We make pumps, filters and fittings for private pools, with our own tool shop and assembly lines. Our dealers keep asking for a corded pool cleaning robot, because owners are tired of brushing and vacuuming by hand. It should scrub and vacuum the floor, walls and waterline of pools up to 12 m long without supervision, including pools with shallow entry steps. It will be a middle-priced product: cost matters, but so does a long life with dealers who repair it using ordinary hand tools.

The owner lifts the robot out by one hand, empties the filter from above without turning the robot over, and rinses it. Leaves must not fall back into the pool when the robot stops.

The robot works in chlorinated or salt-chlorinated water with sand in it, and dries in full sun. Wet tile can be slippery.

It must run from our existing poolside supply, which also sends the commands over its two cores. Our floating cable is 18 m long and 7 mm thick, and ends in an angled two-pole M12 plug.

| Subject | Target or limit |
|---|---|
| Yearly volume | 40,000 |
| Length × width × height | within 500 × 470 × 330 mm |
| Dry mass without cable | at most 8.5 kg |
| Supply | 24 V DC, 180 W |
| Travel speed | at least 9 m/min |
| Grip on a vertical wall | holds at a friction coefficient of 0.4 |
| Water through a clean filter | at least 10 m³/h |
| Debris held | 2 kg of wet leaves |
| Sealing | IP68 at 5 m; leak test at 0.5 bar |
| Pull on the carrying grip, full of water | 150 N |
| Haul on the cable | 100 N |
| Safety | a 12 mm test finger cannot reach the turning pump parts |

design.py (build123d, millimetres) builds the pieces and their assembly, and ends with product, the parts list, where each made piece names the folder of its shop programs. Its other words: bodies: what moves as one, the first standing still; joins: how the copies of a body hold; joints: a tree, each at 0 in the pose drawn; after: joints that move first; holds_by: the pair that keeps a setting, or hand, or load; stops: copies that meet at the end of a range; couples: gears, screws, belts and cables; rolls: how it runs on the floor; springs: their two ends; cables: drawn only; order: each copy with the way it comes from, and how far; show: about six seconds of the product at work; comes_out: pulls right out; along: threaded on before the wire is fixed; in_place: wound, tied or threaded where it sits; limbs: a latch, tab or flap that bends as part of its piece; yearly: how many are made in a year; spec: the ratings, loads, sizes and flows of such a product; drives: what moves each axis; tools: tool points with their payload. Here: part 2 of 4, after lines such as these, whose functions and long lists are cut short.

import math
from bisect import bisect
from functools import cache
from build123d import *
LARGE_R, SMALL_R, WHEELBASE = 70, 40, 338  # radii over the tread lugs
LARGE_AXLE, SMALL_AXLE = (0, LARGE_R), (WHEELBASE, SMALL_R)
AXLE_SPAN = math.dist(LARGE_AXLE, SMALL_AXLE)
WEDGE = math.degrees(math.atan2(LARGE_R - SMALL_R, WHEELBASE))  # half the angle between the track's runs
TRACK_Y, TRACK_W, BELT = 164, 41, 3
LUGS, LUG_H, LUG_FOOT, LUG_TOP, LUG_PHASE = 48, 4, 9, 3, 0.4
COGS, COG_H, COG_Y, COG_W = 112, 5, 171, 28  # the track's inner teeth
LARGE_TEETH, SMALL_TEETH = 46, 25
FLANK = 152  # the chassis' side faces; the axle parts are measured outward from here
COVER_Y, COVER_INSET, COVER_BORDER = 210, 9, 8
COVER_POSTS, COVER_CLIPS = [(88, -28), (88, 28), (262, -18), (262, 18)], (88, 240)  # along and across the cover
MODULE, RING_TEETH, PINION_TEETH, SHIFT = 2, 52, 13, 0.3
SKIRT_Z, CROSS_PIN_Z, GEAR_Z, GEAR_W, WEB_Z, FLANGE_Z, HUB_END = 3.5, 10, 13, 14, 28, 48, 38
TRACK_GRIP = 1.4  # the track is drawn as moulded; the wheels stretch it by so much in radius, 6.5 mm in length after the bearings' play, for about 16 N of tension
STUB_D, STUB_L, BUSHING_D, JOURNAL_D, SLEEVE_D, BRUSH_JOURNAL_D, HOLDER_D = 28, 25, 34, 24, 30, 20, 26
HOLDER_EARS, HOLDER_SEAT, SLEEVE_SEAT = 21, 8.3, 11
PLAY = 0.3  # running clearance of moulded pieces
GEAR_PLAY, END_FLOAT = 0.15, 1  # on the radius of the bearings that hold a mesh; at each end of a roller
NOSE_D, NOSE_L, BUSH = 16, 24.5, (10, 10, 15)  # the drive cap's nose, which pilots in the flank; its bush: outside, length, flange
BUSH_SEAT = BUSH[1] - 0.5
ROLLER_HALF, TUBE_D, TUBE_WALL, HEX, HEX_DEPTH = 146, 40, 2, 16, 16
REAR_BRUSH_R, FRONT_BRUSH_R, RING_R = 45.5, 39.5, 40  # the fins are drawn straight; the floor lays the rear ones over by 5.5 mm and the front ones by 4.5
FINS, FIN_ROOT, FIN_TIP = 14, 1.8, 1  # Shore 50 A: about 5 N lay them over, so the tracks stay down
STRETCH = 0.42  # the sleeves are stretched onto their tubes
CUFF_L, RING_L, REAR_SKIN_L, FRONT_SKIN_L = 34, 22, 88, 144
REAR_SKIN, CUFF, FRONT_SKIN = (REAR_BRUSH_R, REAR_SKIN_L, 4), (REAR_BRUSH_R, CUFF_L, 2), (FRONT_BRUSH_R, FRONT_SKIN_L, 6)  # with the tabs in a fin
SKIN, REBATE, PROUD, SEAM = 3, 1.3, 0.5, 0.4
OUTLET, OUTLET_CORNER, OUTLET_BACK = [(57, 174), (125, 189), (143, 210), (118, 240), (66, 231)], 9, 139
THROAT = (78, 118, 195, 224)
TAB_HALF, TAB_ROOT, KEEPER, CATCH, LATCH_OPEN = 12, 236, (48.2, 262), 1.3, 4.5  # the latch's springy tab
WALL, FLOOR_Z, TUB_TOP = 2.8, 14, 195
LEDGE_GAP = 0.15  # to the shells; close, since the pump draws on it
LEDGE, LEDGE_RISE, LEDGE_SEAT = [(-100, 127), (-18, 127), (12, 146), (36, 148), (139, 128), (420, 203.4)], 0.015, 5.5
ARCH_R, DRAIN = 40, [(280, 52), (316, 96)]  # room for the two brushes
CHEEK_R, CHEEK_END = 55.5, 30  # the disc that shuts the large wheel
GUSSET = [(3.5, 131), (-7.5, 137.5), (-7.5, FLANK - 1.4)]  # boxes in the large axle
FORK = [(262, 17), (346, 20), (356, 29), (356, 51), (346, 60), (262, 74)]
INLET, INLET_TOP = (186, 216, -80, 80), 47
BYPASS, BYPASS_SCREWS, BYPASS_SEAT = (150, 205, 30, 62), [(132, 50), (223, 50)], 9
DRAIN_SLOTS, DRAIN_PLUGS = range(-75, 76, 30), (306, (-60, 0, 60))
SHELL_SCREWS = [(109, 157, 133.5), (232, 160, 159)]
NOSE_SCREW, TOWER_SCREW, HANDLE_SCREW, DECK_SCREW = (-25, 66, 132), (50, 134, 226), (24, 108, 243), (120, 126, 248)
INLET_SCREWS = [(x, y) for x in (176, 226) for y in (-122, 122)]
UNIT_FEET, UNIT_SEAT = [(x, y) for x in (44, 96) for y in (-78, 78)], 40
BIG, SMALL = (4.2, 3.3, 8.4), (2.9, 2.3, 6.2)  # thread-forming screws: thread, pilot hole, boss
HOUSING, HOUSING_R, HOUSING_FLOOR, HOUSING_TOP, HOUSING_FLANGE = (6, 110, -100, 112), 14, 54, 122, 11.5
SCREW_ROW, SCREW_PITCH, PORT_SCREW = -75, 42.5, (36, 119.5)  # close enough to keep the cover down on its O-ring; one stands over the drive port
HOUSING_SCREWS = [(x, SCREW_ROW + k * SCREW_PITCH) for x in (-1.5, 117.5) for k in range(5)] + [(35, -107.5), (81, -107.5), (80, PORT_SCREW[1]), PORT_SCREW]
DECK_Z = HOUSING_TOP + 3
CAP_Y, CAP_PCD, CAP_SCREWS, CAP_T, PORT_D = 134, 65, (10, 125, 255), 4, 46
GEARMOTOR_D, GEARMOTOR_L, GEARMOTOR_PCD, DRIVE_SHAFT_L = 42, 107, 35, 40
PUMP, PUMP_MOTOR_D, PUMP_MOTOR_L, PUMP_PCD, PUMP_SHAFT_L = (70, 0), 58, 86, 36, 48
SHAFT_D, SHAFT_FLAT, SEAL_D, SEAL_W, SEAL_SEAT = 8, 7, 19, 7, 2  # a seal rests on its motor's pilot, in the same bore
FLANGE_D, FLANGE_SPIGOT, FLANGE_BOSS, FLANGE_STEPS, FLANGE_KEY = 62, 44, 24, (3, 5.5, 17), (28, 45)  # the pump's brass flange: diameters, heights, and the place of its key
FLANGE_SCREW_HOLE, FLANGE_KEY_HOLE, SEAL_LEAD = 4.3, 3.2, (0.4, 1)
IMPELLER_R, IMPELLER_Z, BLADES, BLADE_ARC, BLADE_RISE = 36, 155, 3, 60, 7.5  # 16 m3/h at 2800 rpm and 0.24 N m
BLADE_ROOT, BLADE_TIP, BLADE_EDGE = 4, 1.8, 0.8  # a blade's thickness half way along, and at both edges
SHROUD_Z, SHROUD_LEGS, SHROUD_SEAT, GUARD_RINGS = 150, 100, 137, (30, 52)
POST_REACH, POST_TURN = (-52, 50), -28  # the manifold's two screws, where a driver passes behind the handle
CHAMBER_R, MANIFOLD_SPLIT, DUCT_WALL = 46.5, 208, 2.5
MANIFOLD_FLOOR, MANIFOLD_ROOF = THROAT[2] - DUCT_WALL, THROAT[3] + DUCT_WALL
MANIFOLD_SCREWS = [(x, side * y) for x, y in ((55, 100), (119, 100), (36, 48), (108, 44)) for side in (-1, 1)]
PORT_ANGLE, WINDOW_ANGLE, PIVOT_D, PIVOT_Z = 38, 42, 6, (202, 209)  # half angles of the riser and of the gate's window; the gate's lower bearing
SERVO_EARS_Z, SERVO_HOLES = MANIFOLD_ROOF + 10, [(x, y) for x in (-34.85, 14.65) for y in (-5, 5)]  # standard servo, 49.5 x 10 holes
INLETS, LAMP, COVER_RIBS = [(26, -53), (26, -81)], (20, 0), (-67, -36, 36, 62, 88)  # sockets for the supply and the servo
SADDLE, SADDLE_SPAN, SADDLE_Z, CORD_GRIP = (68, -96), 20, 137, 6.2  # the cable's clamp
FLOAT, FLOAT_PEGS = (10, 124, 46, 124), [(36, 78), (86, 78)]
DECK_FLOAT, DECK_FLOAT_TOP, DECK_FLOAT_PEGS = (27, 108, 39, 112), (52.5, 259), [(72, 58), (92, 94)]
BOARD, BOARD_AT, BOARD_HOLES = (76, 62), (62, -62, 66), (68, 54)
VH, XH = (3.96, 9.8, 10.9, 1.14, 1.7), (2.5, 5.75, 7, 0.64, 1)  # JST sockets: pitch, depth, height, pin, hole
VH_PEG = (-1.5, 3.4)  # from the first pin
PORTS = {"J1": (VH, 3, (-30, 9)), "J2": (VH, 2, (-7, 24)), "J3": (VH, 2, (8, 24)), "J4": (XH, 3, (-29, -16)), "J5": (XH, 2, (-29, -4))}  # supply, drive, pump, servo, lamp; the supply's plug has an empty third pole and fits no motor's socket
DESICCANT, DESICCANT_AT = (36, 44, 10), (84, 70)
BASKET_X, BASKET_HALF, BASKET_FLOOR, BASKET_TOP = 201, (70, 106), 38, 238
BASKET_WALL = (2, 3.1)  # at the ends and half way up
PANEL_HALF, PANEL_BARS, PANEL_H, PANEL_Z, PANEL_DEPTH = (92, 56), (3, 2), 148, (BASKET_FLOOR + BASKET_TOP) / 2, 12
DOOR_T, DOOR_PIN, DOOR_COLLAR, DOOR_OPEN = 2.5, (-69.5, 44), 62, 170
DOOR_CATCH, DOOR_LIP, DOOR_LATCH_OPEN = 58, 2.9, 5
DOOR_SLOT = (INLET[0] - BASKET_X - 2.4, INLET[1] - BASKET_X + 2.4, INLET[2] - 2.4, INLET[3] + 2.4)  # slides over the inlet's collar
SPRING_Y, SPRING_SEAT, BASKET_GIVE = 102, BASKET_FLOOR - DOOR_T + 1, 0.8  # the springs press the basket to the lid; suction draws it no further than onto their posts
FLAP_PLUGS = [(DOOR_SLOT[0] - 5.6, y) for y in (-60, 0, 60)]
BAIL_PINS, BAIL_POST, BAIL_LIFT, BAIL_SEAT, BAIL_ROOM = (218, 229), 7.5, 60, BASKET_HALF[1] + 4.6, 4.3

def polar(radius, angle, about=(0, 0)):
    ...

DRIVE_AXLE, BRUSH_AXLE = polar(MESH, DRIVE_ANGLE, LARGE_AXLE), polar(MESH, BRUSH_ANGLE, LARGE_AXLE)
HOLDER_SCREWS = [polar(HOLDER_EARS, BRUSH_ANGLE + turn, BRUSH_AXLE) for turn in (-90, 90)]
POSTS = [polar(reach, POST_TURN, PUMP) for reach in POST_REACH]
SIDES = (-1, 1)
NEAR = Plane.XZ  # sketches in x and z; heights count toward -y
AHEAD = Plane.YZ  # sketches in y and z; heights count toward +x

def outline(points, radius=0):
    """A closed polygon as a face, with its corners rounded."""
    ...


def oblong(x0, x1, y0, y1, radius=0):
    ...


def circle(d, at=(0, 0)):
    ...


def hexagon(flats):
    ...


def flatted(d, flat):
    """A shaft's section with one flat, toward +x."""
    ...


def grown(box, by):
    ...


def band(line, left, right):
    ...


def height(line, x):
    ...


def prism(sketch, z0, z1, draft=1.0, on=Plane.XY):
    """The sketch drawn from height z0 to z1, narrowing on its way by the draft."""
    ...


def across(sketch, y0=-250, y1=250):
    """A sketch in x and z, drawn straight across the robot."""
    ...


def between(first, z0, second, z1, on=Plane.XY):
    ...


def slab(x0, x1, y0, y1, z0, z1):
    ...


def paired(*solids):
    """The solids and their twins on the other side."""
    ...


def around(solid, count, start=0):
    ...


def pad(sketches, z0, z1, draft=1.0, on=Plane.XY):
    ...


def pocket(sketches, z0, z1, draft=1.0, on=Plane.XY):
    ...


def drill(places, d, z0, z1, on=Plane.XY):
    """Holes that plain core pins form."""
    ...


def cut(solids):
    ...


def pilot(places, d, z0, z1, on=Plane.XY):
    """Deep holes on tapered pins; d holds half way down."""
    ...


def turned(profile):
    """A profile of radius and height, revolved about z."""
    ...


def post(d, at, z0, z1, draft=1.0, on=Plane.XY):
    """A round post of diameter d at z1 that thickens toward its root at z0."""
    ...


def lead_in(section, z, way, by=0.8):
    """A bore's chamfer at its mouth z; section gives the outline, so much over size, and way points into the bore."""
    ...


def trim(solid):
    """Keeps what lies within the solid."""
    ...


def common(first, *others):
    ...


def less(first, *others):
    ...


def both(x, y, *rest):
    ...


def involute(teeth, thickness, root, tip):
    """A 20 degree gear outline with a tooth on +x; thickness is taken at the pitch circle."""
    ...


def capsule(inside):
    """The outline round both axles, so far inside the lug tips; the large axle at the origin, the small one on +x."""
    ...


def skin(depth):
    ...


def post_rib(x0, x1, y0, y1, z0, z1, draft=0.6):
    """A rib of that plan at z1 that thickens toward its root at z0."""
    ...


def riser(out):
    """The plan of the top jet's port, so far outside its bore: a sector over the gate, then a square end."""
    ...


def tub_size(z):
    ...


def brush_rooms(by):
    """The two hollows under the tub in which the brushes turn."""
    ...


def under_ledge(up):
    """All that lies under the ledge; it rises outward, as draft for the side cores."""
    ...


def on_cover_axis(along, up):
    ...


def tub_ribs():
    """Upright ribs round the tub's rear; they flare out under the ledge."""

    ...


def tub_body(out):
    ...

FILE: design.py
def make_chassis():
    floor = FLOOR_Z + WALL
    with BuildPart() as part:
        add(less(tub_body(0), *brush_rooms(0)))
        trim(under_ledge(1))
        add(common(less(under_ledge(WALL), under_ledge(0)), skin(SKIN + LEDGE_GAP)))
        lean = prism(oblong(-80, 400, -FLANK + 2.7, FLANK - 2.7), 10, 130, 0.6)
        cheek = (circle(2 * CHEEK_R, LARGE_AXLE) & oblong(-80, CHEEK_END, 0, 140)).face()
        add(paired(*less(Compound([prism(plate, FLANK - 5, FLANK, 1, NEAR) for plate in (cheek, outline(FORK, 3))]), lean).solids()))
        gusset = less(common(prism(band(GUSSET, 1.75, 1.75), 150, 60, 0.6), under_ledge(1)), brush_rooms(0)[0], less(slab(-19, 9, 100, 160, LARGE_R + CHEEK_R, 160), skin(SKIN + 0.6)))
        add(paired(gusset.solid()))
        room = less(tub_body(-WALL), *brush_rooms(WALL))
        cut(room)

        # The flanks
        features = [post(STUB_D, LARGE_AXLE, FLANK - 1, FLANK + STUB_L - 1, 1, NEAR), post(35.5, SMALL_AXLE, FLANK - 1, FLANK + SLEEVE_SEAT, 0.6, NEAR)]
        features += [post(SMALL[2], at, FLANK - 1, FLANK + HOLDER_SEAT, 0.7, NEAR) for at in HOLDER_SCREWS]
        features += [post(SMALL[2], at, FLANK - 2, FLANK + BYPASS_SEAT, 0.7, NEAR) for at in BYPASS_SCREWS]
        features += [post(12.4, on_cover_axis(*at), FLANK - 2, COVER_Y - 3.7, 0.9, NEAR) for at in COVER_POSTS]
        features += [prism(band(line, 1.2, 1.2), FLANK - 2, FLANK + 9, 1, NEAR) for line in ([(268, 19.5), (333, 23.5)], [(271, 70), (333, 56.5)], [(271, 45), (321.5, 41)])]
        features.append(prism(oblong(*grown(BYPASS, 6), 3), FLANK - 2, FLANK, 0, NEAR))
        add(paired(*features))
        hollows = [post(STUB_D - 6, LARGE_AXLE, FLANK + STUB_L, FLANK, 1, NEAR), prism(circle(SLEEVE_D + 0.1, SMALL_AXLE), FLANK + SLEEVE_SEAT, FLANK - 6, 0.6, NEAR)]
        hollows += [prism(oblong(WHEELBASE, WHEELBASE + 30, SMALL_R - 8, SMALL_R + 8), FLANK + SLEEVE_SEAT + 1, FLANK - 6, 0.6, NEAR), prism(circle(HOLDER_D + 0.2, BRUSH_AXLE), FLANK - 6, FLANK + 1, 0, NEAR)]
        hollows += [post(8.4, on_cover_axis(*at), COVER_Y - 3.7, FLANK, 0.5, NEAR) for at in COVER_POSTS]
        hollows += [prism(oblong(-2.2, 2.2, LARGE_R - 16, LARGE_R + 16), FLANK + STUB_L, FLANK + STUB_L - 7, 1, NEAR)]
        pane = (BYPASS[1] - BYPASS[0] + 2.6) / 3
        hollows += [prism(oblong(BYPASS[0] + k * pane, BYPASS[0] + (k + 1) * pane - 2.6, *BYPASS[2:], 3), FLANK - 8, FLANK + 1, 0, NEAR) for k in range(3)]
        for along, way in zip(COVER_CLIPS, SIDES):
            hollows.append(prism(outline([on_cover_axis(along + way * u, v) for u, v in ((0.6, -7), (0.6, 7), (-3.2, 7), (-3.2, -7))]), FLANK - 8, FLANK + 1, 0, NEAR))
        cut(paired(*hollows))
        add(paired(post(BIG[2], LARGE_AXLE, FLANK - 1, FLANK + STUB_L, 0.6, NEAR)))
        pilots = [(LARGE_AXLE, BIG[1], STUB_L)] + [(at, SMALL[1], HOLDER_SEAT) for at in HOLDER_SCREWS] + [(at, SMALL[1], BYPASS_SEAT) for at in BYPASS_SCREWS]
        cut(paired(*[prism(circle(d + 0.15, at), FLANK + top, FLANK - 0.5, 0.7, NEAR) for at, d, top in pilots]))
        add(post(NOSE_D + 6, DRIVE_AXLE, 2 - FLANK, -FLANK - 2, 1, NEAR))  # seat for the drive cap's nose
        cut(across(circle(NOSE_D + 0.15, DRIVE_AXLE), FLANK - 8, FLANK + 3))

        # Seats for the shells' screws
        seats = [at for screw in (*SHELL_SCREWS, NOSE_SCREW) for at in both(*screw)]
        add([prism(circle(10, at), at[2], at[2] - LEDGE_SEAT) for at in both(*NOSE_SCREW)])
        add(paired(*[prism(oblong(x - 6.3, x + 6.3, z - LEDGE_SEAT, max(z, height(LEDGE, x) + 4.5)), FLANK - 1, y + 6.3, 0, NEAR) for x, y, z in SHELL_SCREWS]))
        cut(paired(*[post(BIG[2] + 0.4, (x, y), z + 9, z, 2) for x, y, z in SHELL_SCREWS]))
        cut([prism(circle(BIG[0] + 0.3, at), at[2] + 1, at[2] - 9, 0) for at in seats])

        # The floor
        pad(oblong(*grown(INLET, 2.6), 4), floor - 1, INLET_TOP)
        pocket(oblong(*INLET, 2), FLOOR_Z, INLET_TOP + 1, 0.6)
        add([post(13.5, at, floor - 1, UNIT_SEAT, 1) for at in UNIT_FEET] + [post(BIG[2], at, floor - 1, FLOOR_Z + 15) for at in INLET_SCREWS])
        add([post(d, at, floor - 1, top, 0.7) for d, top in ((9.6, SPRING_SEAT - BASKET_GIVE), (10.9, floor + 1.5)) for at in both(BASKET_X, SPRING_Y)])  # each grips its spring's end coil
        cut([post(8.8, at, FLOOR_Z, UNIT_SEAT - 3, 1) for at in UNIT_FEET] + [post(5.4, at, FLOOR_Z, SPRING_SEAT - BASKET_GIVE - 2, 0.7) for at in both(BASKET_X, SPRING_Y)])
        drill(UNIT_FEET, BIG[0] + 0.3, UNIT_SEAT - 4, UNIT_SEAT)
        drill(INLET_SCREWS, BIG[1], FLOOR_Z, FLOOR_Z + 13)
        front, rear, side = BASKET_X - BASKET_HALF[0] - 1.1, BASKET_X + BASKET_HALF[0] + DOOR_LIP + 1, BASKET_HALF[1] + 10.6
        guides = [post_rib(x - 0.7, x + 0.7, side, 149, floor - 1, 62) for x in (144, 250)] + [post_rib(x0, x1, 54.3, 55.7, floor - 1, 51) for x0, x1 in ((front - 9, front), (rear, 278))]
        add(paired(*guides))  # guides for the basket
        cut(common(Compound([oblong_hole(y) for y in DRAIN_SLOTS]), across(band(DRAIN, 6, 2))))
        cut([prism(circle(4, (DRAIN_PLUGS[0], y)), 75, 95, 0) for y in DRAIN_PLUGS[1]])
        add(tub_ribs())
    return part.part


def oblong_hole(y):
    """One slot of the drain."""
    return prism(oblong(284, 299, y - 12, y + 12, 2), 90, 45, 1)


def make_drain_flap():
    """Suction holds it on the drain's slots; it bends away when the robot is lifted out."""
    x, rows = DRAIN_PLUGS
    with BuildPart() as part:
        pad(oblong(281.5, x + 6, -94, 94, 3), 45, 100, 0)
        trim(across(band(DRAIN, 0, 1.8)))
        add(common(Compound([prism(circle(3.9, (x, y)), 70, 100, 0) for y in rows]), across(band(DRAIN, WALL + 1, 1))))
        add(common(Compound([prism(circle(5.2, (x, y)), 70, 100, 0) for y in rows]), across(band(DRAIN, WALL + 2, -WALL - 0.1))))
    return part.part


def make_bypass_flap():
    """It lets water out of the tub's side, and none in."""
    with BuildPart() as part:
        pad(oblong(*grown(BYPASS, 5), 3), 0, 1.5, 0)
        add(Compound([prism(circle(3, (x, BYPASS[3] + 3)), 1.5, 4, 0) for x in (BYPASS[0] + 8, BYPASS[1] - 8)]))
    return part.part


def make_bypass_cover():
    x0, x1, z0, z1 = grown(BYPASS, 9)
    top = BYPASS_SEAT + 2
    with BuildPart() as part:
        pad(oblong(x0 - 15, x1 + 15, z0, z1, 5), top - 2, top, 0)
        pad(band([(x0, z0 + 1), (x0, z1 - 1.5), (x1, z1 - 1.5), (x1, z0 + 1)], 0.9, 0.9), top - 2, 0.2)
        pad(oblong(x0, x1, BYPASS[3] - 0.3, BYPASS[3] + 1.2), top - 2, 1.4, 0.7)
        pad([circle(8, (x, BYPASS[3] + 3.6)) for x in (BYPASS[0] + 8, BYPASS[1] - 8)], top - 2, 1.4)
        pocket([circle(3.2, (x, BYPASS[3] + 3)) for x in (BYPASS[0] + 8, BYPASS[1] - 8)], 1.4, top - 2)
        drill(BYPASS_SCREWS, SMALL[0] + 0.3, top - 3, top)
    return part.part


def make_inlet_frame():
    x0, x1, y0, y1 = INLET
    with BuildPart() as part:
        pad(oblong(x0 - 20, x1 + 20, -136, 136, 3), FLOOR_Z, FLOOR_Z - 2.5, 0)
        pocket(oblong(x0 - 1, x1 + 1, y0 - 1, y1 + 1, 3), FLOOR_Z - 3, FLOOR_Z, 0)
        pad([oblong(x - 1.1, x + 1.1, -133, 133) for x in (x0 - 18, x1 + 18)], FLOOR_Z - 2.5, 8, 2)  # they speed the water up over the floor
        drill(INLET_SCREWS, BIG[0] + 0.3, FLOOR_Z - 3, FLOOR_Z)
    return part.part


# Tracks, wheels and brushes. Each turns about its own z, which for wheels, gears and bearings counts outward from the chassis' flank.


def track_spots(count, inside, phase=0.0):
    """Evenly spaced places on the track, from the front of the large wheel; +x of each points outward."""
    large, small = LARGE_R - LUG_H - BELT / 2, SMALL_R - LUG_H - BELT / 2
    wrap, run = math.radians(90 + WEDGE), WHEELBASE
    half = large * wrap + run + small * (math.pi - wrap)
    spots = []
    for k in range(count):
        s = (2 * half * (k + phase) / count + half) % (2 * half) - half
        way, s = math.copysign(1, s), abs(s)
        if s < large * wrap:
            angle = 180 - math.degrees(s / large)
            x, y = polar(LARGE_R - inside, angle)
        elif s < large * wrap + run:
            angle = 90 - WEDGE
            x, y = polar(s - large * wrap, -WEDGE, polar(LARGE_R - inside, angle))
        else:
            angle = math.degrees((half - s) / small)
            x, y = polar(SMALL_R - inside, angle, (AXLE_SPAN, 0))
        spots.append(Location((x, way * y, 0), (0, 0, way * angle)))
    return spots


def make_track():
    half = TRACK_W / 2
    lug = between(oblong(-LUG_FOOT / 2 - 0.7, LUG_FOOT / 2 + 0.7, -half + 0.1, half - 0.1), -1, oblong(-LUG_TOP / 2, LUG_TOP / 2, -half + 3, half - 3), LUG_H, AHEAD)
    start = COG_Y - TRACK_Y - half
    cog = between(oblong(-2.1, 2.1, start, start + COG_W), 0.6, oblong(-1.1, 1.1, start + 0.5, start + COG_W - 0.5), -COG_H, AHEAD)
    with BuildPart() as part:
        pad(capsule(LUG_H), 0, half, 0.6)
        pocket(capsule(LUG_H + BELT - 0.2), half, 0, 0.6)
        mirror(about=Plane.XY)
        add([spot * lug for spot in track_spots(LUGS, LUG_H, LUG_PHASE)])
        add([spot * cog for spot in track_spots(COGS, LUG_H + BELT)])
    return part.part


def clip_wall(way):
    """Where the tub's wall lies under the side cover's face, at its front (-1) or rear (1) clip."""
    return tub_size(on_cover_axis(COVER_CLIPS[way > 0], 0)[1])[0] - COVER_Y


def make_side_cover():
    """Its outer face lies on z = 0."""
    flank = FLANK - COVER_Y
    with BuildPart() as part:
        add([between(capsule(COVER_INSET + 0.2), -1.2, capsule(COVER_INSET + by), z) for by, z in ((0, -6.5), (1.2, 0))])
        cut(between(capsule(COVER_INSET + COVER_BORDER), 0, capsule(COVER_INSET + COVER_BORDER + 3), -1.2))
        pocket(capsule(COVER_INSET + 2.2), -6.5, -3.7, 2)
        cut(slab(-20, 20, LARGE_R - COVER_INSET - 0.16, LARGE_R, -7, 0))  # flat for the gate
        add([post(8.7, at, -3.7, -18, 0.5) for at in COVER_POSTS])
        cut([post(5.4, at, -18, -3.7, 0.5) for at in COVER_POSTS])
        for along, way in zip(COVER_CLIPS, SIDES):  # clips
            wall = clip_wall(way)
            hook = [(2, -3.7), (1.4, wall + 0.5), (0.4, wall + 0.5), (0.4, wall - 2.95), (1.3, wall - 2.95), (1.3, wall - 4), (-0.3, wall - 8), (-1.2, wall - 8), (-1.8, -3.7)]
            add(common(across(outline([(along + way * u, z) for u, z in hook]), -8, 8), prism(oblong(along - 9, along + 9, -7, 7), -3, flank - 12, 0.6)))
    return part.part


def rim_teeth(radius, count, start, z0, z1):
    """Teeth that take the track's cogs, from the flange at z0; radius is that of the track's back."""
    tip, root = radius - BELT + TRACK_GRIP, radius - BELT - COG_H - 0.9
    wide, narrow = (2 * math.pi * root / count - 3.2) / 2, (2 * math.pi * tip / count - 6) / 2
    return around(prism(outline([(root - 1, -wide), (root, -wide), (tip, -narrow), (tip, narrow), (root, wide), (root - 1, wide)]), z0, z1, 0.55), count, start)


def gear(teeth, thickness, root, tip, top):
    """Teeth from GEAR_Z up, drafted alike on pinion and ring, so that their flanks meet over the whole width."""
    by = (top - GEAR_Z) * math.tan(math.radians(0.6))
    return between(involute(teeth, thickness, root, tip), GEAR_Z, involute(teeth, thickness - 2.13 * by, root - by, tip - by), top)


def make_large_wheel():
    back, pitch = LARGE_R - LUG_H, MODULE * RING_TEETH / 2
    rim = back - BELT - COG_H - 0.4
    gaps = gear(RING_TEETH, MODULE * (math.pi / 2 + 0.73 * SHIFT) + 0.3, pitch - 1.1, pitch + MODULE * (1.15 + SHIFT), WEB_Z)
    with BuildPart() as part:
        add(turned([(BUSHING_D / 2 + GEAR_PLAY + 0.3, 3), (19.9, 3), (20.25, WEB_Z), (50, WEB_Z), (50, GEAR_Z + 0.5), (55.1, GEAR_Z + 0.5), (55.25, SKIRT_Z), (rim - 0.5, SKIRT_Z), (rim + 0.15, FLANGE_Z), (back - BELT - 0.4, FLANGE_Z), (back - BELT - 0.4, FLANGE_Z + 2.6), (rim - 2.3, FLANGE_Z + 2.6),
                    (rim - 2.75, WEB_Z + 2.6), (19.9, WEB_Z + 2.6), (19.6, HUB_END - 0.4), (BUSHING_D / 2 + GEAR_PLAY - 0.3, HUB_END - 0.4)]))
        cut(less(gaps, prism(circle(60), 0, FLANGE_Z, 0)))
        add(rim_teeth(back, LARGE_TEETH, 0, FLANGE_Z, COG_Y - FLANK - 1))
        window = outline([polar(27, -18), polar(49, -27), polar(49, 0), polar(49, 27), polar(27, 18)], 5)
        cut(around(prism(window, WEB_Z - 1, WEB_Z + 3, 0), 4, 45))
        add([rib for y in (-6, 6) for rib in around(prism(oblong(18.6, rim - 2, y - 0.9, y + 0.9), WEB_Z + 2, HUB_END - 1.5), 4)])
    return part.part


def make_wheel_bushing():
    with BuildPart() as part:
        add(turned([(STUB_D / 2 + 0.55, 0), (20.5, 0), (20.5, 2.6), (BUSHING_D / 2 + 0.3, 2.6), (BUSHING_D / 2 - 0.3, HUB_END), (STUB_D / 2 + 0.35, HUB_END), (STUB_D / 2 + 0.1, STUB_L)]))
        add(around(prism(oblong(11.5, 15, -1.9, 1.9), STUB_L - 6, STUB_L, 0), 2, 90))  # lugs, keyed into the stub
        cut(around(prism(oblong(13, 19, -1.25, 1.25), HUB_END, HUB_END - 5.3), 4))  # slots that keep the disc, and so its screw, from turning
    return part.part


def make_wheel_disc():
    with BuildPart() as part:
        add(turned([(2.25, STUB_L), (7, STUB_L), (7.3, HUB_END), (23, HUB_END), (23, HUB_END + 2.5), (5, HUB_END + 2.5), (4.7, STUB_L + 2.5), (2.25, STUB_L + 2.5)]))
        add(around(prism(oblong(6, 16.3, -1.1, 1.1), HUB_END, HUB_END - 5), 4))
    return part.part


ROLLER_Z, SMALL_WEB = ROLLER_HALF - FLANK, COG_Y - FLANK - 0.5


def spigot(top):
    """The hexagon that enters a roller end, and the room for its screw up to top."""
    tip = ROLLER_Z - HEX_DEPTH
    add([between(hexagon(HEX - 0.1), ROLLER_Z + 1, hexagon(HEX - 0.45), tip + 0.8), between(hexagon(HEX - 0.45), tip + 0.8, hexagon(HEX - 1.7), tip)])
    cut(post(10, (0, 0), top, ROLLER_Z - HEX_DEPTH + 2.5))
    drill((0, 0), BIG[0] + 0.3, ROLLER_Z - HEX_DEPTH, top)


def make_small_wheel():
    """Its flange is on the inner side, the large wheel's on the outer: between them they guide the track."""
    back, r, collar, web = SMALL_R - LUG_H, JOURNAL_D / 2, SLEEVE_SEAT + 2.2 + END_FLOAT, SMALL_WEB
    rim, flange = back - BELT - COG_H - 0.4, back - BELT - 0.4
    with BuildPart() as part:
        add(turned([(0, ROLLER_Z), (r - 0.33, ROLLER_Z), (r, collar), (r + 2, collar), (r + 2.2, web - 2.5), (flange, web - 2.5), (flange, web), (rim + 0.15, web), (rim - 0.3, FLANGE_Z), (rim - 2.3, FLANGE_Z), (rim - 2.7, web),
                    (r - 1.5, web), (r - 2.5, collar), (r - 2.85, ROLLER_Z + 2.5), (0, ROLLER_Z + 2.5)]))
        add(rim_teeth(back, SMALL_TEETH, 180 / SMALL_TEETH, web, FLANGE_Z))
        add(around(prism(oblong(r, rim - 2, -0.8, 0.8), web - 0.5, web + 12), 6))
        spigot(ROLLER_Z + 3)
    return part.part


def make_bearing_sleeve():
    r, bore = SLEEVE_D / 2, JOURNAL_D / 2 + PLAY
    with BuildPart() as part:
        add(turned([(bore - 0.3, -4), (r - 0.65, -4), (r - 0.4, SLEEVE_SEAT), (18, SLEEVE_SEAT), (18, SLEEVE_SEAT + 2.2), (bore, SLEEVE_SEAT + 2.2)]))
        add(common(Compound(around(prism(oblong(r - 1.5, r + 1, -1.2, 1.2), SLEEVE_SEAT, -3, 0.6), 12, 15)), prism(circle(SLEEVE_D + 0.19), SLEEVE_SEAT, -3, 0.6)))
        pad([oblong(r - 1.5, r + 1.2, *sorted((side * 5.6, side * 7.7))) for side in SIDES], SLEEVE_SEAT, -3, 0.6)  # keys in the fork's mouth
    return part.part


def pinion(width=GEAR_W):
    pitch = MODULE * PINION_TEETH / 2
    return gear(PINION_TEETH, MODULE * (math.pi / 2 + 0.73 * SHIFT) - 0.1, pitch - MODULE * (1.25 - SHIFT), pitch + MODULE * (0.95 + SHIFT), GEAR_Z + width)


def brush_journal(top):
    r, collar = BRUSH_JOURNAL_D / 2, HOLDER_SEAT + 2.5 + END_FLOAT
    add(turned([(0, ROLLER_Z), (r - 0.3, ROLLER_Z), (r, collar), (r + 0.9, collar), (r + 1, GEAR_Z), (r + 1, GEAR_Z + 1), (r, GEAR_Z + 1), (r, top), (0, top)]))
    spigot(top)
    cut(post(14.6, (0, 0), top, ROLLER_Z + 2.5))


def make_brush_gear():
    top = GEAR_Z + GEAR_W - END_FLOAT
    with BuildPart() as part:
        add(pinion(top - GEAR_Z))
        brush_journal(top)
        cut(post(16.8, (0, 0), top, GEAR_Z + 2.5))
    return part.part


def make_brush_stub():
    with BuildPart() as part:
        pad(circle(BRUSH_JOURNAL_D + 2.8), HOLDER_SEAT + 2.5 + END_FLOAT, GEAR_Z + 1.5, 0)
        brush_journal(GEAR_Z + 1.5)
    return part.part


def make_brush_holder():
    r, bore = HOLDER_D / 2, BRUSH_JOURNAL_D / 2 + GEAR_PLAY
    with BuildPart() as part:
        pad(oblong(-HOLDER_EARS - 4, HOLDER_EARS + 4, -6, 6, 4), HOLDER_SEAT, HOLDER_SEAT + 2.5, 0)
        add(turned([(0, -4.5), (r - 0.05, -4.5), (r + 0.18, HOLDER_SEAT), (r + 2, HOLDER_SEAT), (r + 2, HOLDER_SEAT + 2.5), (0, HOLDER_SEAT + 2.5)]))
        pocket(circle(2 * bore), HOLDER_SEAT + 2.5, -5, 0.9)
        drill([(side * HOLDER_EARS, 0) for side in SIDES], SMALL[0] + 0.3, HOLDER_SEAT, HOLDER_SEAT + 3)
    return part.part


SHAFT_END = CAP_Y + DRIVE_SHAFT_L - FLANK


def shaft_seat(section, mouth, floor):
    """A bore for a motor's shaft, close at its floor; section gives its outline, so much over size."""
    cut(between(section(0.15 + 0.021 * (floor - mouth)), mouth, section(0.15), floor))
    lead_in(lambda over: section(over + 0.15), mouth, 1, 0.7)


def make_drive_pinion():
    mouth, top = CROSS_PIN_Z - 2, GEAR_Z + GEAR_W
    with BuildPart() as part:
        add(pinion())
        cut(post(16.8, (0, 0), top, GEAR_Z + 2.5))
        add(post(12.2, (0, 0), GEAR_Z + 2, SHAFT_END + 2))
        pad([circle(13.6), oblong(-10.2, 10.2, -3.8, 3.8, 1.5)], GEAR_Z, mouth, 0.6)
        shaft_seat(lambda over: circle(SHAFT_D + over), mouth, SHAFT_END)
        pocket(oblong(-8.25, 8.25, -1.58, 1.58), mouth, GEAR_Z - 1, 0.6)  # slot for the cross pin
        drill((0, 0), 4.3, SHAFT_END, SHAFT_END + 3)
    return part.part


def make_brush_tube():  # PVC pipe 40 x 2
    with BuildPart() as part:
        with BuildSketch():
            Circle(TUBE_D / 2)
            Circle(TUBE_D / 2 - TUBE_WALL, mode=Mode.SUBTRACT)
        extrude(amount=ROLLER_HALF - 2, both=True)
    return part.part


def make_roller_end():
    """Its outer face lies on z = 0."""
    r, floor = TUBE_D / 2 - TUBE_WALL, -HEX_DEPTH - 2.5
    with BuildPart() as part:
        add(turned([(0, 0), (r + 4, 0), (r + 4, -2), (r - 0.02, -2), (r - 0.22, -19), (r - 0.7, -20), (r - 2.1, -20), (r - 2.4, -2), (0, -2)]))
        pad(hexagon(HEX + 4.6), -2, floor, 0.6)
        add(post(BIG[2], (0, 0), floor, floor - 11))
        pocket(hexagon(HEX + 0.1), 0, -HEX_DEPTH, 0.6)
        lead_in(lambda over: hexagon(HEX + 0.1 + over), 0, -1)
        pilot((0, 0), BIG[1], -HEX_DEPTH, floor - 12)
        drill([polar(13, 30 + 120 * k) for k in range(3)], 3.6, 0, -2)  # they flood the tube
    return part.part


def slit_blades(radius, length, tabs):
    """The blades that slit the fins, from +x up to the axis; they thicken toward their side core."""
    wedges = [across(outline([(0, z - 0.5), (90, z - 1.4), (90, z + 1.4), (0, z + 0.5)]), -radius - 2, radius + 2) for z in (length * (k / tabs - 0.5) for k in range(1, tabs))]
    return [less(wedge, prism(circle(TUBE_D + 12), -length, length, 0)).solid() for wedge in wedges]


def brush_skin(radius, length, tabs):
    """A soft sleeve with fins that are slit into tabs."""
    r, blades = TUBE_D / 2, slit_blades(radius, length, tabs)
    with BuildPart() as part:
        with BuildSketch():
            Circle(r + 1.8)
            with PolarLocations(0, FINS):
                Polygon((r + 1, -FIN_ROOT / 2), (radius, -FIN_TIP / 2), (radius, FIN_TIP / 2), (r + 1, FIN_ROOT / 2), align=None)
            Circle(r - STRETCH, mode=Mode.SUBTRACT)
        extrude(amount=length / 2, both=True)
        cut([*blades, *(blade.mirror(Plane.YZ) for blade in blades)])
        for side in SIDES:
            lead_in(lambda over: circle(2 * (r - STRETCH) + over), side * length / 2, -side)
    return part.part


def make_rear_brush_skin():
    return brush_skin(*REAR_SKIN)


def make_rear_brush_cuff():
    return brush_skin(*CUFF)


def make_front_brush_skin():
    return brush_skin(*FRONT_SKIN)


def make_climbing_ring():
    r, half = TUBE_D / 2 - STRETCH, RING_L / 2
    with BuildPart() as part:
        add(turned([(r, 1 - half), (r + 1, -half), (RING_R - 1.5, -half), (RING_R - 0.2, 1.5 - half), (RING_R, 0), (RING_R - 0.2, half - 1.5), (RING_R - 1.5, half), (r + 1, half), (r, half - 1)]))
    return part.part




def housing_body(inside):
    """The housing's tub, so far inside its outer face."""
    plan = oblong(*grown(HOUSING, -inside), HOUSING_R - inside)
    x, z = polar(29.5 - inside, 225, DRIVE_AXLE)
    tub = less(prism(plan, HOUSING_TOP, HOUSING_FLOOR + inside), across(outline([(x - 30, z + 30), (x + 30, z - 30), (x - 30, z - 30)])))
    return tub.fuse(prism(circle(PUMP_MOTOR_D + 13 - 2 * inside, PUMP), HOUSING_FLOOR + 8, HOUSING_TOP - PUMP_MOTOR_L - 10 + inside))


def flange_plan(out):
    return oblong(*grown(HOUSING, out), HOUSING_R + out)


CAP_SPOTS = [polar(CAP_PCD / 2, turn, DRIVE_AXLE) for turn in CAP_SCREWS]
BOARD_SCREWS = [(BOARD_AT[0] + u * BOARD_HOLES[0] / 2, BOARD_AT[1] + v * BOARD_HOLES[1] / 2) for u in SIDES for v in SIDES]
SADDLE_SCREWS = [(SADDLE[0], SADDLE[1] + side * SADDLE_SPAN / 2) for side in SIDES]
LEGS = [polar(SHROUD_LEGS / 2, turn, PUMP) for turn in (45, 135, 225, 315)]


def make_motor_housing():
    port, wall, floor = PORT_D, HOUSING[3] - 2.5, HOUSING_FLOOR + 3
    with BuildPart() as part:
        add(housing_body(0))
        pad(flange_plan(HOUSING_FLANGE), HOUSING_TOP, HOUSING_TOP - 3.4, 0)
        add(between(flange_plan(HOUSING_FLANGE), HOUSING_TOP - 3.4, flange_plan(-1), HOUSING_TOP - 4.2))
        add(post(port + 8.4, DRIVE_AXLE, 10 - HOUSING[3], -CAP_Y, 0.9, NEAR))  # port for the drive cap
        add([post(SMALL[2], at, -wall, -CAP_Y, 0.7, NEAR) for at in CAP_SPOTS])
        add([prism(band([polar(port / 2 + 1, turn, DRIVE_AXLE), polar(CAP_PCD / 2 - 2, turn, DRIVE_AXLE)], 1.3, 1.3), -wall, -CAP_Y, 0.6, NEAR) for turn in CAP_SCREWS])
        x, y = PORT_SCREW
        add(prism(oblong(x - SMALL[2] / 2 - 0.3, x + SMALL[2] / 2 + 0.3, DRIVE_AXLE[1] + port / 2 + 1, HOUSING_TOP - 2), -wall, -y, 0.6, NEAR))  # ties the boss over the port to the wall
        cut(housing_body(3))
        pocket(circle(port, DRIVE_AXLE), -CAP_Y, 14 - HOUSING[3], 0.6, NEAR)
        pilot(CAP_SPOTS, SMALL[1] - 0.05, -CAP_Y, -HOUSING[3], NEAR)
        cut(less(prism(flange_plan(3), HOUSING_TOP, HOUSING_TOP - 1.9, 0), prism(flange_plan(-0.4), HOUSING_TOP + 1, HOUSING_TOP - 3, 0)))  # groove for a 2.5 mm O-ring
        add([post(SMALL[2], at, HOUSING_TOP - 3, HOUSING_TOP - 13) for at in HOUSING_SCREWS] + [post(BIG[2], at, HOUSING_FLOOR + 1, UNIT_SEAT) for at in UNIT_FEET] + [post(SMALL[2], at, floor - 1, BOARD_AT[2]) for at in BOARD_SCREWS])
        (x, y), (u, v) = DESICCANT_AT, (DESICCANT[0] / 2 - 0.6, DESICCANT[1] / 2 - 0.6)
        fence = [(x - 8, x + 8, y - v - 1.5, y - v), (x - 8, x + 8, y + v, y + v + 1.5), (x - u - 1.5, x - u, y - 8, y + 8), (x + u, x + u + 1.5, y - 8, y + 8)]  # they squeeze the desiccant bag
        pad([oblong(*rib) for rib in fence], floor - 0.5, floor + 11)
        pilot(HOUSING_SCREWS, SMALL[1], HOUSING_TOP, HOUSING_TOP - 11.5)
        pilot(UNIT_FEET, BIG[1], UNIT_SEAT, HOUSING_FLOOR)
        drill(BOARD_SCREWS, SMALL[1], BOARD_AT[2], floor)
    return part.part


def cord_way(profile):
    """A profile of radius and x, revolved about the cable in its clamp."""
    return Pos(*SADDLE, SADDLE_Z) * Rot(0, 90, 0) * turned(profile)


def make_housing_cover():
    with BuildPart() as part:
        pad(flange_plan(HOUSING_FLANGE), HOUSING_TOP, DECK_Z, 0)
        add(less(prism(flange_plan(-3.3), HOUSING_TOP, HOUSING_TOP - 12), prism(flange_plan(-5.6), HOUSING_TOP - 13, HOUSING_TOP + 1, 0.7)))  # lip that locates it, and keeps it flat on the O-ring
        add([prism(oblong(HOUSING[0] + 4.6, HOUSING[1] - 4.6, y - 1.1, y + 1.1), HOUSING_TOP, HOUSING_TOP - 10) for y in COVER_RIBS])
        drill(PUMP, FLANGE_SPIGOT + 0.2, HOUSING_TOP, DECK_Z)
        drill(PUMP, FLANGE_SPIGOT + 5.4, DECK_Z - 1.5, DECK_Z)  # seat for a 44 x 2 O-ring
        add(post(2.9, polar(*FLANGE_KEY, PUMP), DECK_Z - 1, DECK_Z + 2.5))  # keeps the pump from turning
        x, y = SADDLE
        add([post(BIG[2], at, DECK_Z - 1, SADDLE_Z) for at in SADDLE_SCREWS] + [post_rib(x - 1.2, x + 1.2, y - SADDLE_SPAN / 2, y + SADDLE_SPAN / 2, DECK_Z - 1, SADDLE_Z)])
        cut(cord_way([(0, -6), (CORD_GRIP / 2, -6), (CORD_GRIP / 2, 6), (0, 6)]))
        pilot(SADDLE_SCREWS, BIG[1], SADDLE_Z, DECK_Z - 0.5)
        add([post(BIG[2], at, DECK_Z - 1, SHROUD_SEAT) for at in LEGS] + [post(8, at, DECK_Z - 1, DECK_Z + 14) for at in FLOAT_PEGS])
        pilot(LEGS, BIG[1], SHROUD_SEAT, DECK_Z - 0.5)
        pilot(FLOAT_PEGS, 4, DECK_Z + 14, DECK_Z)
        drill(HOUSING_SCREWS, SMALL[0] + 0.3, HOUSING_TOP, DECK_Z)
        pocket([Pos(*at) * flatted(16.2, 15.2) for at in INLETS], HOUSING_TOP, DECK_Z, 0)  # for M16 x 1.5 with a flat
        drill(INLETS, 20, HOUSING_TOP, HOUSING_TOP + 1.15)  # seats for 16 x 1.5 O-rings
        drill(LAMP, 8.2, HOUSING_TOP, DECK_Z)
        drill(LAMP, 12, DECK_Z - 1.15, DECK_Z)  # seat for an 8 x 1.5 O-ring
    return part.part


def bell_mouths():
    r = CORD_GRIP / 2
    return cord_way([(0, -7), (r + 1.9, -7), (r + 0.4, -4), (r, -2), (r, 2), (r + 0.4, 4), (r + 1.9, 7), (0, 7)])


def make_cable_clamp():
    """A saddle with bell mouths, which squeezes the cable onto the housing's cover."""
    (x, y), r = SADDLE, CORD_GRIP / 2
    with BuildPart() as part:
        pad(oblong(x - 6, x + 6, y - SADDLE_SPAN / 2 - 5, y + SADDLE_SPAN / 2 + 5, 4), SADDLE_Z, SADDLE_Z + 3)
        add(common(cord_way([(0, -5.4), (r + 3, -5.4), (r + 3, 5.4), (0, 5.4)]), post_rib(x - 5, x + 5, y - 9, y + 9, SADDLE_Z + 1, SADDLE_Z + 9)))
        cut(bell_mouths())
        drill(SADDLE_SCREWS, BIG[0] + 0.3, SADDLE_Z, SADDLE_Z + 3)
    return part.part


FLANGE_HOLES = [polar(PUMP_PCD / 2, 90 * k) for k in range(4)]


def make_pump_flange():
    """It carries the pump motor and two shaft seals, and gives the motor's heat to the water. The motor's face lies on z = 0."""
    (under, over, top), bore = FLANGE_STEPS, SEAL_D / 2
    spigot_r, rim, boss = FLANGE_SPIGOT / 2, FLANGE_D / 2, FLANGE_BOSS / 2
    with BuildPart() as part:
        add(turned([(bore, 0.5), (bore + 0.5, 0), (spigot_r - 0.5, 0), (spigot_r, 0.5), (spigot_r, under), (rim, under), (rim, over), (boss, over), (boss, top - 0.5), (boss - 0.5, top), (bore + SEAL_LEAD[0], top), (bore, top - SEAL_LEAD[1])]))
        drill(FLANGE_HOLES, FLANGE_SCREW_HOLE, 0, over)
        drill(polar(*FLANGE_KEY), FLANGE_KEY_HOLE, under, over)
    return part.part

def moulded_drive_cap():
    """Its own z lies along the drive shaft, and its y points down. Its nose carries the pinion's load into the chassis' flank."""
    port, nose, seal = PORT_D / 2, NOSE_D / 2, SEAL_SEAT + SEAL_W + 0.2
    spots, screws = [polar(CAP_PCD / 2, -turn) for turn in CAP_SCREWS], [polar(GEARMOTOR_PCD / 2, 45 + 90 * k) for k in range(4)]
    with BuildPart() as part:
        pad([circle(PORT_D + 12), *[band([(0, 0), at], 5.3, 5.3) for at in spots], *[circle(11, at) for at in spots]], 0, CAP_T)
        add(turned([(0, 1), (SEAL_D / 2 + 2.6, 1), (SEAL_D / 2 + 2.4, seal + 1), (nose + 1, seal + 3.5), (nose + 0.04, seal + 3.5), (nose - 0.06, NOSE_L - 3), (nose - 0.7, NOSE_L), (0, NOSE_L)]))
        add(turned([(GEARMOTOR_D / 2 + 0.15, 0), (port - 0.22, 0), (port - 0.27, -2.4), (port - 0.7, -3), (GEARMOTOR_D / 2 + 0.3, -3)]))  # spigot
        pocket(circle(SEAL_D + 0.1), 0, seal, 0.55)
        lead_in(lambda over: circle(SEAL_D + over), 0, 1, 0.5)
        pocket(circle(SHAFT_D + 1.4), NOSE_L, 0)
        lead_in(lambda over: circle(BUSH[0] + over), NOSE_L, -1, 0.5)
        cut(turned([(port + 1, 0), (port + 3.8, 0), (port + 3.8, 1.5), (port + 1, 1.5)]))  # groove for a 48 x 2 O-ring
        drill(spots, SMALL[0] + 0.3, 0, CAP_T)
        drill(screws, 6.1, 0, CAP_T)  # for the sleeves that take the screws' clamp
        drill(screws, 8.6, CAP_T - 0.75, CAP_T)  # seats for 6 x 1 O-rings
        cut(slab(spots[0][0] + 5.2, CAP_PCD, -CAP_PCD, CAP_PCD, 0, CAP_T))  # flat for the gate
    return part.part


def make_drive_cap():
    with BuildPart() as part:
        add(moulded_drive_cap())
        with Locations((0, 0, NOSE_L)):
            Hole(BUSH[0] / 2, BUSH_SEAT)  # reamed H7 for an ISO 3547 bush
    return part.part


PUMP_SHAFT_END = HOUSING_TOP + PUMP_SHAFT_L


def make_impeller():
    def section(k):
        turn, z = BLADE_ARC * k / 6, IMPELLER_Z + 3 + BLADE_RISE * (1 - k / 6)
        root, tip = ((BLADE_EDGE + (thick - BLADE_EDGE) * k * (6 - k) / 9) / 2 for thick in (BLADE_ROOT, BLADE_TIP))
        foot = IMPELLER_Z + 0.2 - z  # a skirt under the root gives the core its draft
        return Wire.make_polygon([(*polar(r, turn), z + up) for r, up in ((6, foot), (7.7, foot), (7.7 - foot / 50, -root), (IMPELLER_R + 1, -tip), (IMPELLER_R + 1, tip), (6, root))])

    with BuildPart() as part:
        pad(circle(15), IMPELLER_Z, PUMP_SHAFT_END + 4)
        add(around(Solid.make_loft([section(k) for k in range(7)]), BLADES))
        trim(prism(circle(2 * IMPELLER_R), IMPELLER_Z - 1, PUMP_SHAFT_END + 9, 0))
        shaft_seat(lambda over: flatted(SHAFT_D + over, SHAFT_FLAT + over), IMPELLER_Z, PUMP_SHAFT_END)
        drill((0, 0), 4.3, PUMP_SHAFT_END, PUMP_SHAFT_END + 4)
    return part.part


def guard(z0, z1, inner, outer, spokes):
    """Rings and spokes that keep fingers from the impeller."""
    add([turned([(d / 2 - 0.85, z0), (d / 2 + 0.85, z0), (d / 2 + 0.7, z1), (d / 2 - 0.7, z1)]).moved(Location((*PUMP, 0))) for d in GUARD_RINGS])
    pad([band([polar(r, 360 * (k + 0.5) / spokes, PUMP) for r in (inner, outer)], 0.95, 0.95) for k in range(spokes)], z0, z1 - 0.3)


def make_impeller_shroud():
    r, top = IMPELLER_R + 1, MANIFOLD_FLOOR
    with BuildPart() as part:
        pad(circle(2 * r + 6.2, PUMP), SHROUD_Z, top, 0.6)
        pad([band([PUMP, at], 4, 4) for at in LEGS] + [band([PUMP, at], 3, 3) for at in POSTS], SHROUD_Z, SHROUD_Z + 2.5, 0)
        pad([band([PUMP, at], 1.3, 1.3) for at in POSTS], SHROUD_Z, top - 8, 0.6)
        add([post(13, at, SHROUD_Z + 2.5, SHROUD_SEAT) for at in LEGS] + [post(SMALL[2] + 0.6, at, SHROUD_Z, top, 0.6) for at in POSTS])
        cut([post(8.6, at, SHROUD_Z + 2.5, SHROUD_SEAT + 2.5) for at in LEGS] + [post(3.4, at, SHROUD_Z, top - 15, 0.6) for at in POSTS] + [post(2 * r, PUMP, top, SHROUD_Z, 0.6)])
        guard(SHROUD_Z, SHROUD_Z + 3.5, GUARD_RINGS[0] / 2, r + 1, 4)
        drill(LEGS, BIG[0] + 0.3, SHROUD_SEAT, SHROUD_SEAT + 3)
        pilot(POSTS, SMALL[1], top, top - 12)
    return part.part


def side_ducts(inside, reach):
    x0, x1 = THROAT[0] - DUCT_WALL + inside, THROAT[1] + DUCT_WALL - inside
    half = [(PUMP[0] + 30 - inside, 42), (x1, 125), (x1, reach), (x0, reach), (x0, 125), (PUMP[0] - 30 + inside, 42)]
    return outline(half + [(x, -y) for x, y in half[::-1]])


def manifold_room(end, beyond):
    return prism(side_ducts(DUCT_WALL, OUTLET_BACK + beyond), MANIFOLD_SPLIT, end - math.copysign(DUCT_WALL, end - MANIFOLD_SPLIT))


def manifold_half(end):
    """A chamber between two side ducts and the riser's foot, from the split to its floor or roof."""
    way = math.copysign(1, end - MANIFOLD_SPLIT)
    pad([circle(2 * CHAMBER_R, PUMP), side_ducts(0, OUTLET_BACK - PLAY), riser(DUCT_WALL + 0.3)], MANIFOLD_SPLIT, end)
    pad([oblong(min(x - 4, 87), max(x + 4, 87), y - 4, y + 4) for x, y in MANIFOLD_SCREWS], MANIFOLD_SPLIT, MANIFOLD_SPLIT + way * DUCT_WALL, 0)
    pocket([circle(2 * (CHAMBER_R - DUCT_WALL), PUMP), riser(0.3)], MANIFOLD_SPLIT, end - way * DUCT_WALL)
    cut(manifold_room(end, 5))


def manifold_ear(x0, x1, z0, z1, draft=0.0):
    """A block on the line from the pump's axis to the front screw."""
    return Pos(*PUMP) * Rot(0, 0, POST_TURN) * prism(oblong(x0, x1, -6, 6), z0, z1, draft)


def make_manifold_base():
    floor = MANIFOLD_FLOOR + DUCT_WALL
    with BuildPart() as part:
        manifold_half(MANIFOLD_FLOOR)
        add([manifold_ear(POST_REACH[0] - 4, 2 - CHAMBER_R, MANIFOLD_FLOOR, floor), manifold_ear(-CHAMBER_R - 0.4, 2 - CHAMBER_R, floor, MANIFOLD_SPLIT, 0.6)])
        drill(PUMP, 2 * IMPELLER_R + 3, MANIFOLD_FLOOR, floor)
        guard(MANIFOLD_FLOOR, floor + 6, -0.5, IMPELLER_R + 3, 6)  # its spokes also take the swirl out of the water
        low, top = PIVOT_Z
        add(Pos(*PUMP) * turned([(0, MANIFOLD_FLOOR), (PIVOT_D / 2 + 0.15, MANIFOLD_FLOOR), (PIVOT_D / 2, top - 0.8), (PIVOT_D / 2 - 0.6, top), (0, top)]))  # the gate's pivot
        cut(post(2.4, PUMP, MANIFOLD_FLOOR, low + 2, 0.6))
        add([post(SMALL[2], at, MANIFOLD_SPLIT - 1, MANIFOLD_SPLIT - 12) for at in MANIFOLD_SCREWS])
        pilot(MANIFOLD_SCREWS, SMALL[1], MANIFOLD_SPLIT, MANIFOLD_SPLIT - 12)
        drill(POSTS, SMALL[0] + 0.3, MANIFOLD_FLOOR, floor)
    return part.part


SERVO_SPOTS = [(PUMP[0] + y, x) for x, y in SERVO_HOLES]


def make_manifold_top():
    with BuildPart() as part:
        manifold_half(MANIFOLD_ROOF)
        pad(riser(2.2), MANIFOLD_ROOF - 1, BASKET_TOP - SEAM)
        pocket(riser(-0.15), MANIFOLD_ROOF - DUCT_WALL, BASKET_TOP, 0.6)
        add([post(8, at, MANIFOLD_ROOF - 1, MANIFOLD_ROOF + 14) for at in DECK_FLOAT_PEGS])
        pilot(DECK_FLOAT_PEGS, 4, MANIFOLD_ROOF + 14, MANIFOLD_ROOF)
        drill(PUMP, 14, MANIFOLD_ROOF - DUCT_WALL, MANIFOLD_ROOF)
        pocket(oblong(PUMP[0] - 5.4, PUMP[0] + 5.4, -13.6, 0), MANIFOLD_ROOF - DUCT_WALL, MANIFOLD_ROOF, 0)
        add([post(SMALL[2], at, MANIFOLD_ROOF - 1, SERVO_EARS_Z - 2.5) for at in SERVO_SPOTS])
        drill(SERVO_SPOTS, SMALL[1], SERVO_EARS_Z, MANIFOLD_ROOF - 1.2)
        drill(MANIFOLD_SCREWS, SMALL[0] + 0.3, MANIFOLD_SPLIT, MANIFOLD_SPLIT + DUCT_WALL)
    return part.part


SPLINE_END = SERVO_EARS_Z - 15.4


def spline(d):
    """A servo's 25-tooth spline."""
    return outline([polar(d / 2 - 0.25 * (k % 2), 7.2 * k) for k in range(50)])


GATE_R, GATE_LOW, GATE_TOP = CHAMBER_R - DUCT_WALL - 0.55, THROAT[2] + SEAM, THROAT[3] - SEAM


def gate_room():
    return prism(circle(2 * GATE_R - 4.4), GATE_LOW, GATE_TOP - 2.4, 0.6)


def gate_window():
    """A sector through roof and wall. It opens one port, and the other two lie 9 degrees or more beyond its edges."""
    return prism(outline([polar(18, -WINDOW_ANGLE), polar(70, -WINDOW_ANGLE), (70, 0), polar(70, WINDOW_ANGLE), polar(18, WINDOW_ANGLE)]), GATE_TOP, GATE_LOW - 1, 0.7)


def make_diverter_gate():
    top = GATE_TOP
    with BuildPart() as part:
        pad(circle(2 * GATE_R), GATE_LOW, top, 0.6)
        cut([gate_room(), gate_window()])
        add(post(10.6, (0, 0), top - 1, PIVOT_Z[0], 0.6))  # runs on the pivot, so that the servo only turns it
        pocket(circle(PIVOT_D + 0.4), PIVOT_Z[0], SPLINE_END - 2.5, 0.6)
        pad(circle(11), top, SPLINE_END + 3.4, 0)
        pocket(spline(5.95), SPLINE_END, SPLINE_END + 4, 0)
        lead_in(lambda over: circle(5.6 + over), SPLINE_END + 3.4, -1, 0.5)
        drill((0, 0), 3.2, SPLINE_END - 3, SPLINE_END)
    return part.part


def make_float():
    with BuildPart() as part:
        pad(oblong(*FLOAT, 6), DECK_Z, MANIFOLD_FLOOR - 0.3, 1.5)
        pocket([circle(8.6, at) for at in FLOAT_PEGS], DECK_Z, DECK_Z + 16)
        pocket([oblong(x - 4, x + 8, y - 8, y + 8, 1.5) for x, y in HOUSING_SCREWS], DECK_Z, DECK_Z + 3)  # room for the screws' heads
    return part.part


def make_deck_float():
    front, (x, top) = DECK_FLOAT[0], DECK_FLOAT_TOP
    with BuildPart() as part:
        pad(oblong(*DECK_FLOAT, 6), MANIFOLD_ROOF, top, 1.5)
        cut(across(outline([(front + 2.4, MANIFOLD_ROOF + 3), (x, top), (0, top), (0, MANIFOLD_ROOF + 3)])))
        pocket([circle(8.6, at) for at in DECK_FLOAT_PEGS], MANIFOLD_ROOF, MANIFOLD_ROOF + 16)
    return part.part


def pins(kind, poles, at=(0, 0)):
    return [(at[0] + kind[0] * (k - (poles - 1) / 2), at[1]) for k in range(poles)]


def make_control_board():
    with BuildPart() as part:
        with BuildSketch():
            RectangleRounded(*BOARD, 3)
            for kind, poles, at in PORTS.values():
                with Locations(*pins(kind, poles, at)):
                    Circle(kind[4] / 2, mode=Mode.SUBTRACT)
                if kind == VH:
                    with Locations(Pos(pins(kind, poles, at)[0]) * Pos(VH_PEG)):
                        Circle(0.7, mode=Mode.SUBTRACT)
            with GridLocations(*BOARD_HOLES, 2, 2):
                Circle(1.6, mode=Mode.SUBTRACT)
        extrude(amount=1.6)
    return part.part




def basket_room():
    thin, thick = (oblong(*grown((-BASKET_HALF[0], BASKET_HALF[0], -BASKET_HALF[1], BASKET_HALF[1]), -wall), 1.5) for wall in BASKET_WALL)
    return [between(thin, end, thick, PANEL_Z) for end in (BASKET_FLOOR, BASKET_TOP)]


def make_basket_frame():
    (a, b), (guide, pin) = BASKET_HALF, BAIL_PINS
    with BuildPart() as part:
        pad(oblong(-a, a, -b, b, 3), BASKET_FLOOR, BASKET_TOP, 0)
        pad(oblong(-a - 2, a + 2, 6 - b, b - 6, 1), BASKET_TOP - 2.5, BASKET_TOP, 0)  # rim
        add(paired(post(SMALL[2], DOOR_PIN, b - 5, b + 6.5, 0.7, NEAR), *[post(8.6, (0, z), b - 1, BAIL_SEAT, 1, NEAR) for z in BAIL_PINS]))
        add(across(outline([(a - 1, DOOR_CATCH - 5), (a, DOOR_CATCH - 5), (a + 2.2, DOOR_CATCH - 0.8), (a + 2.2, DOOR_CATCH), (a - 1, DOOR_CATCH)]), -6, 6))  # for the door's latch
        cut(basket_room())
        low, high = PANEL_Z - PANEL_H / 2, PANEL_Z + PANEL_H / 2
        pocket(oblong(-PANEL_HALF[0], PANEL_HALF[0], low, high, 3), -a - 1, a + 1, 0, AHEAD)
        cut(across(oblong(-PANEL_HALF[1], PANEL_HALF[1], low, high, 3)))
        cut(paired(*[prism(circle(d, at), b + 7, b + floor, 0, NEAR) for d, at, floor in ((SMALL[1], DOOR_PIN, -0.8), (SMALL[1], (0, pin), -4), (5, (0, guide), 0))]))
        pocket(oblong(-8.3, 8.3, -b - 1, b + 1), BASKET_TOP + 1, BASKET_TOP - 4.2, 1)
    return part.part


def door_latch_window():
    return prism(oblong(-6.5, 6.5, DOOR_CATCH - 5.5, DOOR_CATCH + 0.1), BASKET_HALF[0], BASKET_HALF[0] + 60, 0, AHEAD)


def door_latch_back():
    """The outer face of the door's latch, up to its finger lip."""
    a = BASKET_HALF[0]
    return [(a + DOOR_LIP, BASKET_FLOOR - DOOR_T), (a + DOOR_LIP + 0.3, DOOR_CATCH + 4), (a + 7.4, DOOR_CATCH + 13)]


def make_basket_door():
    (a, b), (x, z), low = BASKET_HALF, DOOR_PIN, BASKET_FLOOR - DOOR_T
    with BuildPart() as part:
        pad([oblong(-a, a + DOOR_LIP, -b - 10, b + 10, 2), *[oblong(x - 5.6, x + 6, *sorted((side * (b + 1), side * (b + 10))), 1) for side in SIDES]], low, BASKET_FLOOR, 0)
        pad(oblong(*grown(DOOR_SLOT, 2.5), 6.5), BASKET_FLOOR, DOOR_COLLAR, 0.6)
        add([post(10, at, BASKET_FLOOR, DOOR_COLLAR) for at in FLAP_PLUGS])
        cut([post(6.4, at, low, DOOR_COLLAR - 2) for at in FLAP_PLUGS])
        drill(FLAP_PLUGS, 3.3, DOOR_COLLAR - 3, DOOR_COLLAR)
        pocket(oblong(*grown(DOOR_SLOT, 0.3), 4.2), low, DOOR_COLLAR, 0.6)
        pocket(oblong(*grown(DOOR_SLOT, 1.3), 5.2), low, low + 1.5, 40)  # lead-in
        drill(both(0, SPRING_Y), 13.6, low, SPRING_SEAT)
        add(paired(prism(oblong(x - 5.4, x + 5.4, b + 6.7, b + 9.3), BASKET_FLOOR, z + 5.6, 0.6)))  # hinge lugs
        cut(paired(across(circle(6.4, DOOR_PIN), b + 6, b + 12)))
        add(across(outline([*door_latch_back(), (a + 5.4, DOOR_CATCH + 13.6), (a + 1, DOOR_CATCH + 4.4), (a + 0.7, low)]), -TAB_HALF, TAB_HALF))
        cut(door_latch_window())
    return part.part


def make_inlet_flap():
    """A stiff leaf on a thin hinge."""
    x0, x1, y0, y1 = DOOR_SLOT
    with BuildPart() as part:
        pad(oblong(x0 - 11, x1 + 2.3, y0 - 2.3, y1 + 2.3, 3), 0, 1.2, 0)
        pad([oblong(x0 - 10, x0 - 1, y0, y1, 2), oblong(x0 + 4, x1 + 1.5, y0 - 1.5, y1 + 1.5, 2)], 1.2, 3, 0)
        plug = turned([(0, 0), (1.6, 0), (1.6, -2.1), (2.2, -2.1), (2.2, -2.6), (1, -5), (0, -5)])  # pulled through the door
        add([Pos(*at) * plug for at in FLAP_PLUGS])
    return part.part


PANEL_BACK = -BASKET_WALL[1] - 2


def panel_notches(half, bars):
    """The gaps in a panel's flange under its four barbs."""
    along, edge = half * bars / (bars + 1), PANEL_H / 2 - 0.3
    return [post_rib(way * along - 6, way * along + 6, *sorted((side * edge, side * (edge + 6))), PANEL_BACK, 0.15, 1) for way in SIDES for side in SIDES]


def panel(half, bars):
    """A filter panel's frame. It goes in from inside the basket, so the water presses its flange on; its bars lie flush with the outer face, on z = 0."""
    window, (thin, thick) = grown((-half, half, -PANEL_H / 2, PANEL_H / 2), -0.3), BASKET_WALL
    end, back, along = BASKET_TOP - PANEL_Z, PANEL_BACK, half * bars / (bars + 1)
    with BuildPart() as part:
        pad(oblong(*grown(window, 3.5), 4), back, 0, 0)
        trim(prism(outline([(-end, -thin), (0, -thick), (end, -thin), (end, back - 1), (-end, back - 1)]), -100, 100, 0, AHEAD))
        pad(oblong(*window, 3), back, 0, 0)
        pad(oblong(*grown(window, -0.1), 2.9), back, -PANEL_DEPTH, 0.6)
        pocket(oblong(*grown(window, -1.8), 1.5), -PANEL_DEPTH, 0, 0.6)
        pad([oblong(x - 1.5, x + 1.5, window[2] + 1, window[3] - 1) for x in (2 * half * (k / (bars + 1) - 0.5) for k in range(1, bars + 1))] + [oblong(window[0] + 1, window[1] - 1, -1.5, 1.5)], -2, 0, 0)
        barb = [(window[3] - 1.8, 0), (window[3], 0), (window[3], 0.15), (window[3] + 1.05, 0.15), (window[3] + 1.05, 0.7), (window[3] - 0.4, 3), (window[3] - 1.7, 3)]
        add([prism(outline([(side * y, z) for y, z in barb]), way * along - 5, way * along + 5, 0, AHEAD) for way in SIDES for side in SIDES])
        cut(panel_notches(half, bars))
    return part.part


def make_long_panel():
    return panel(PANEL_HALF[0], PANEL_BARS[0])
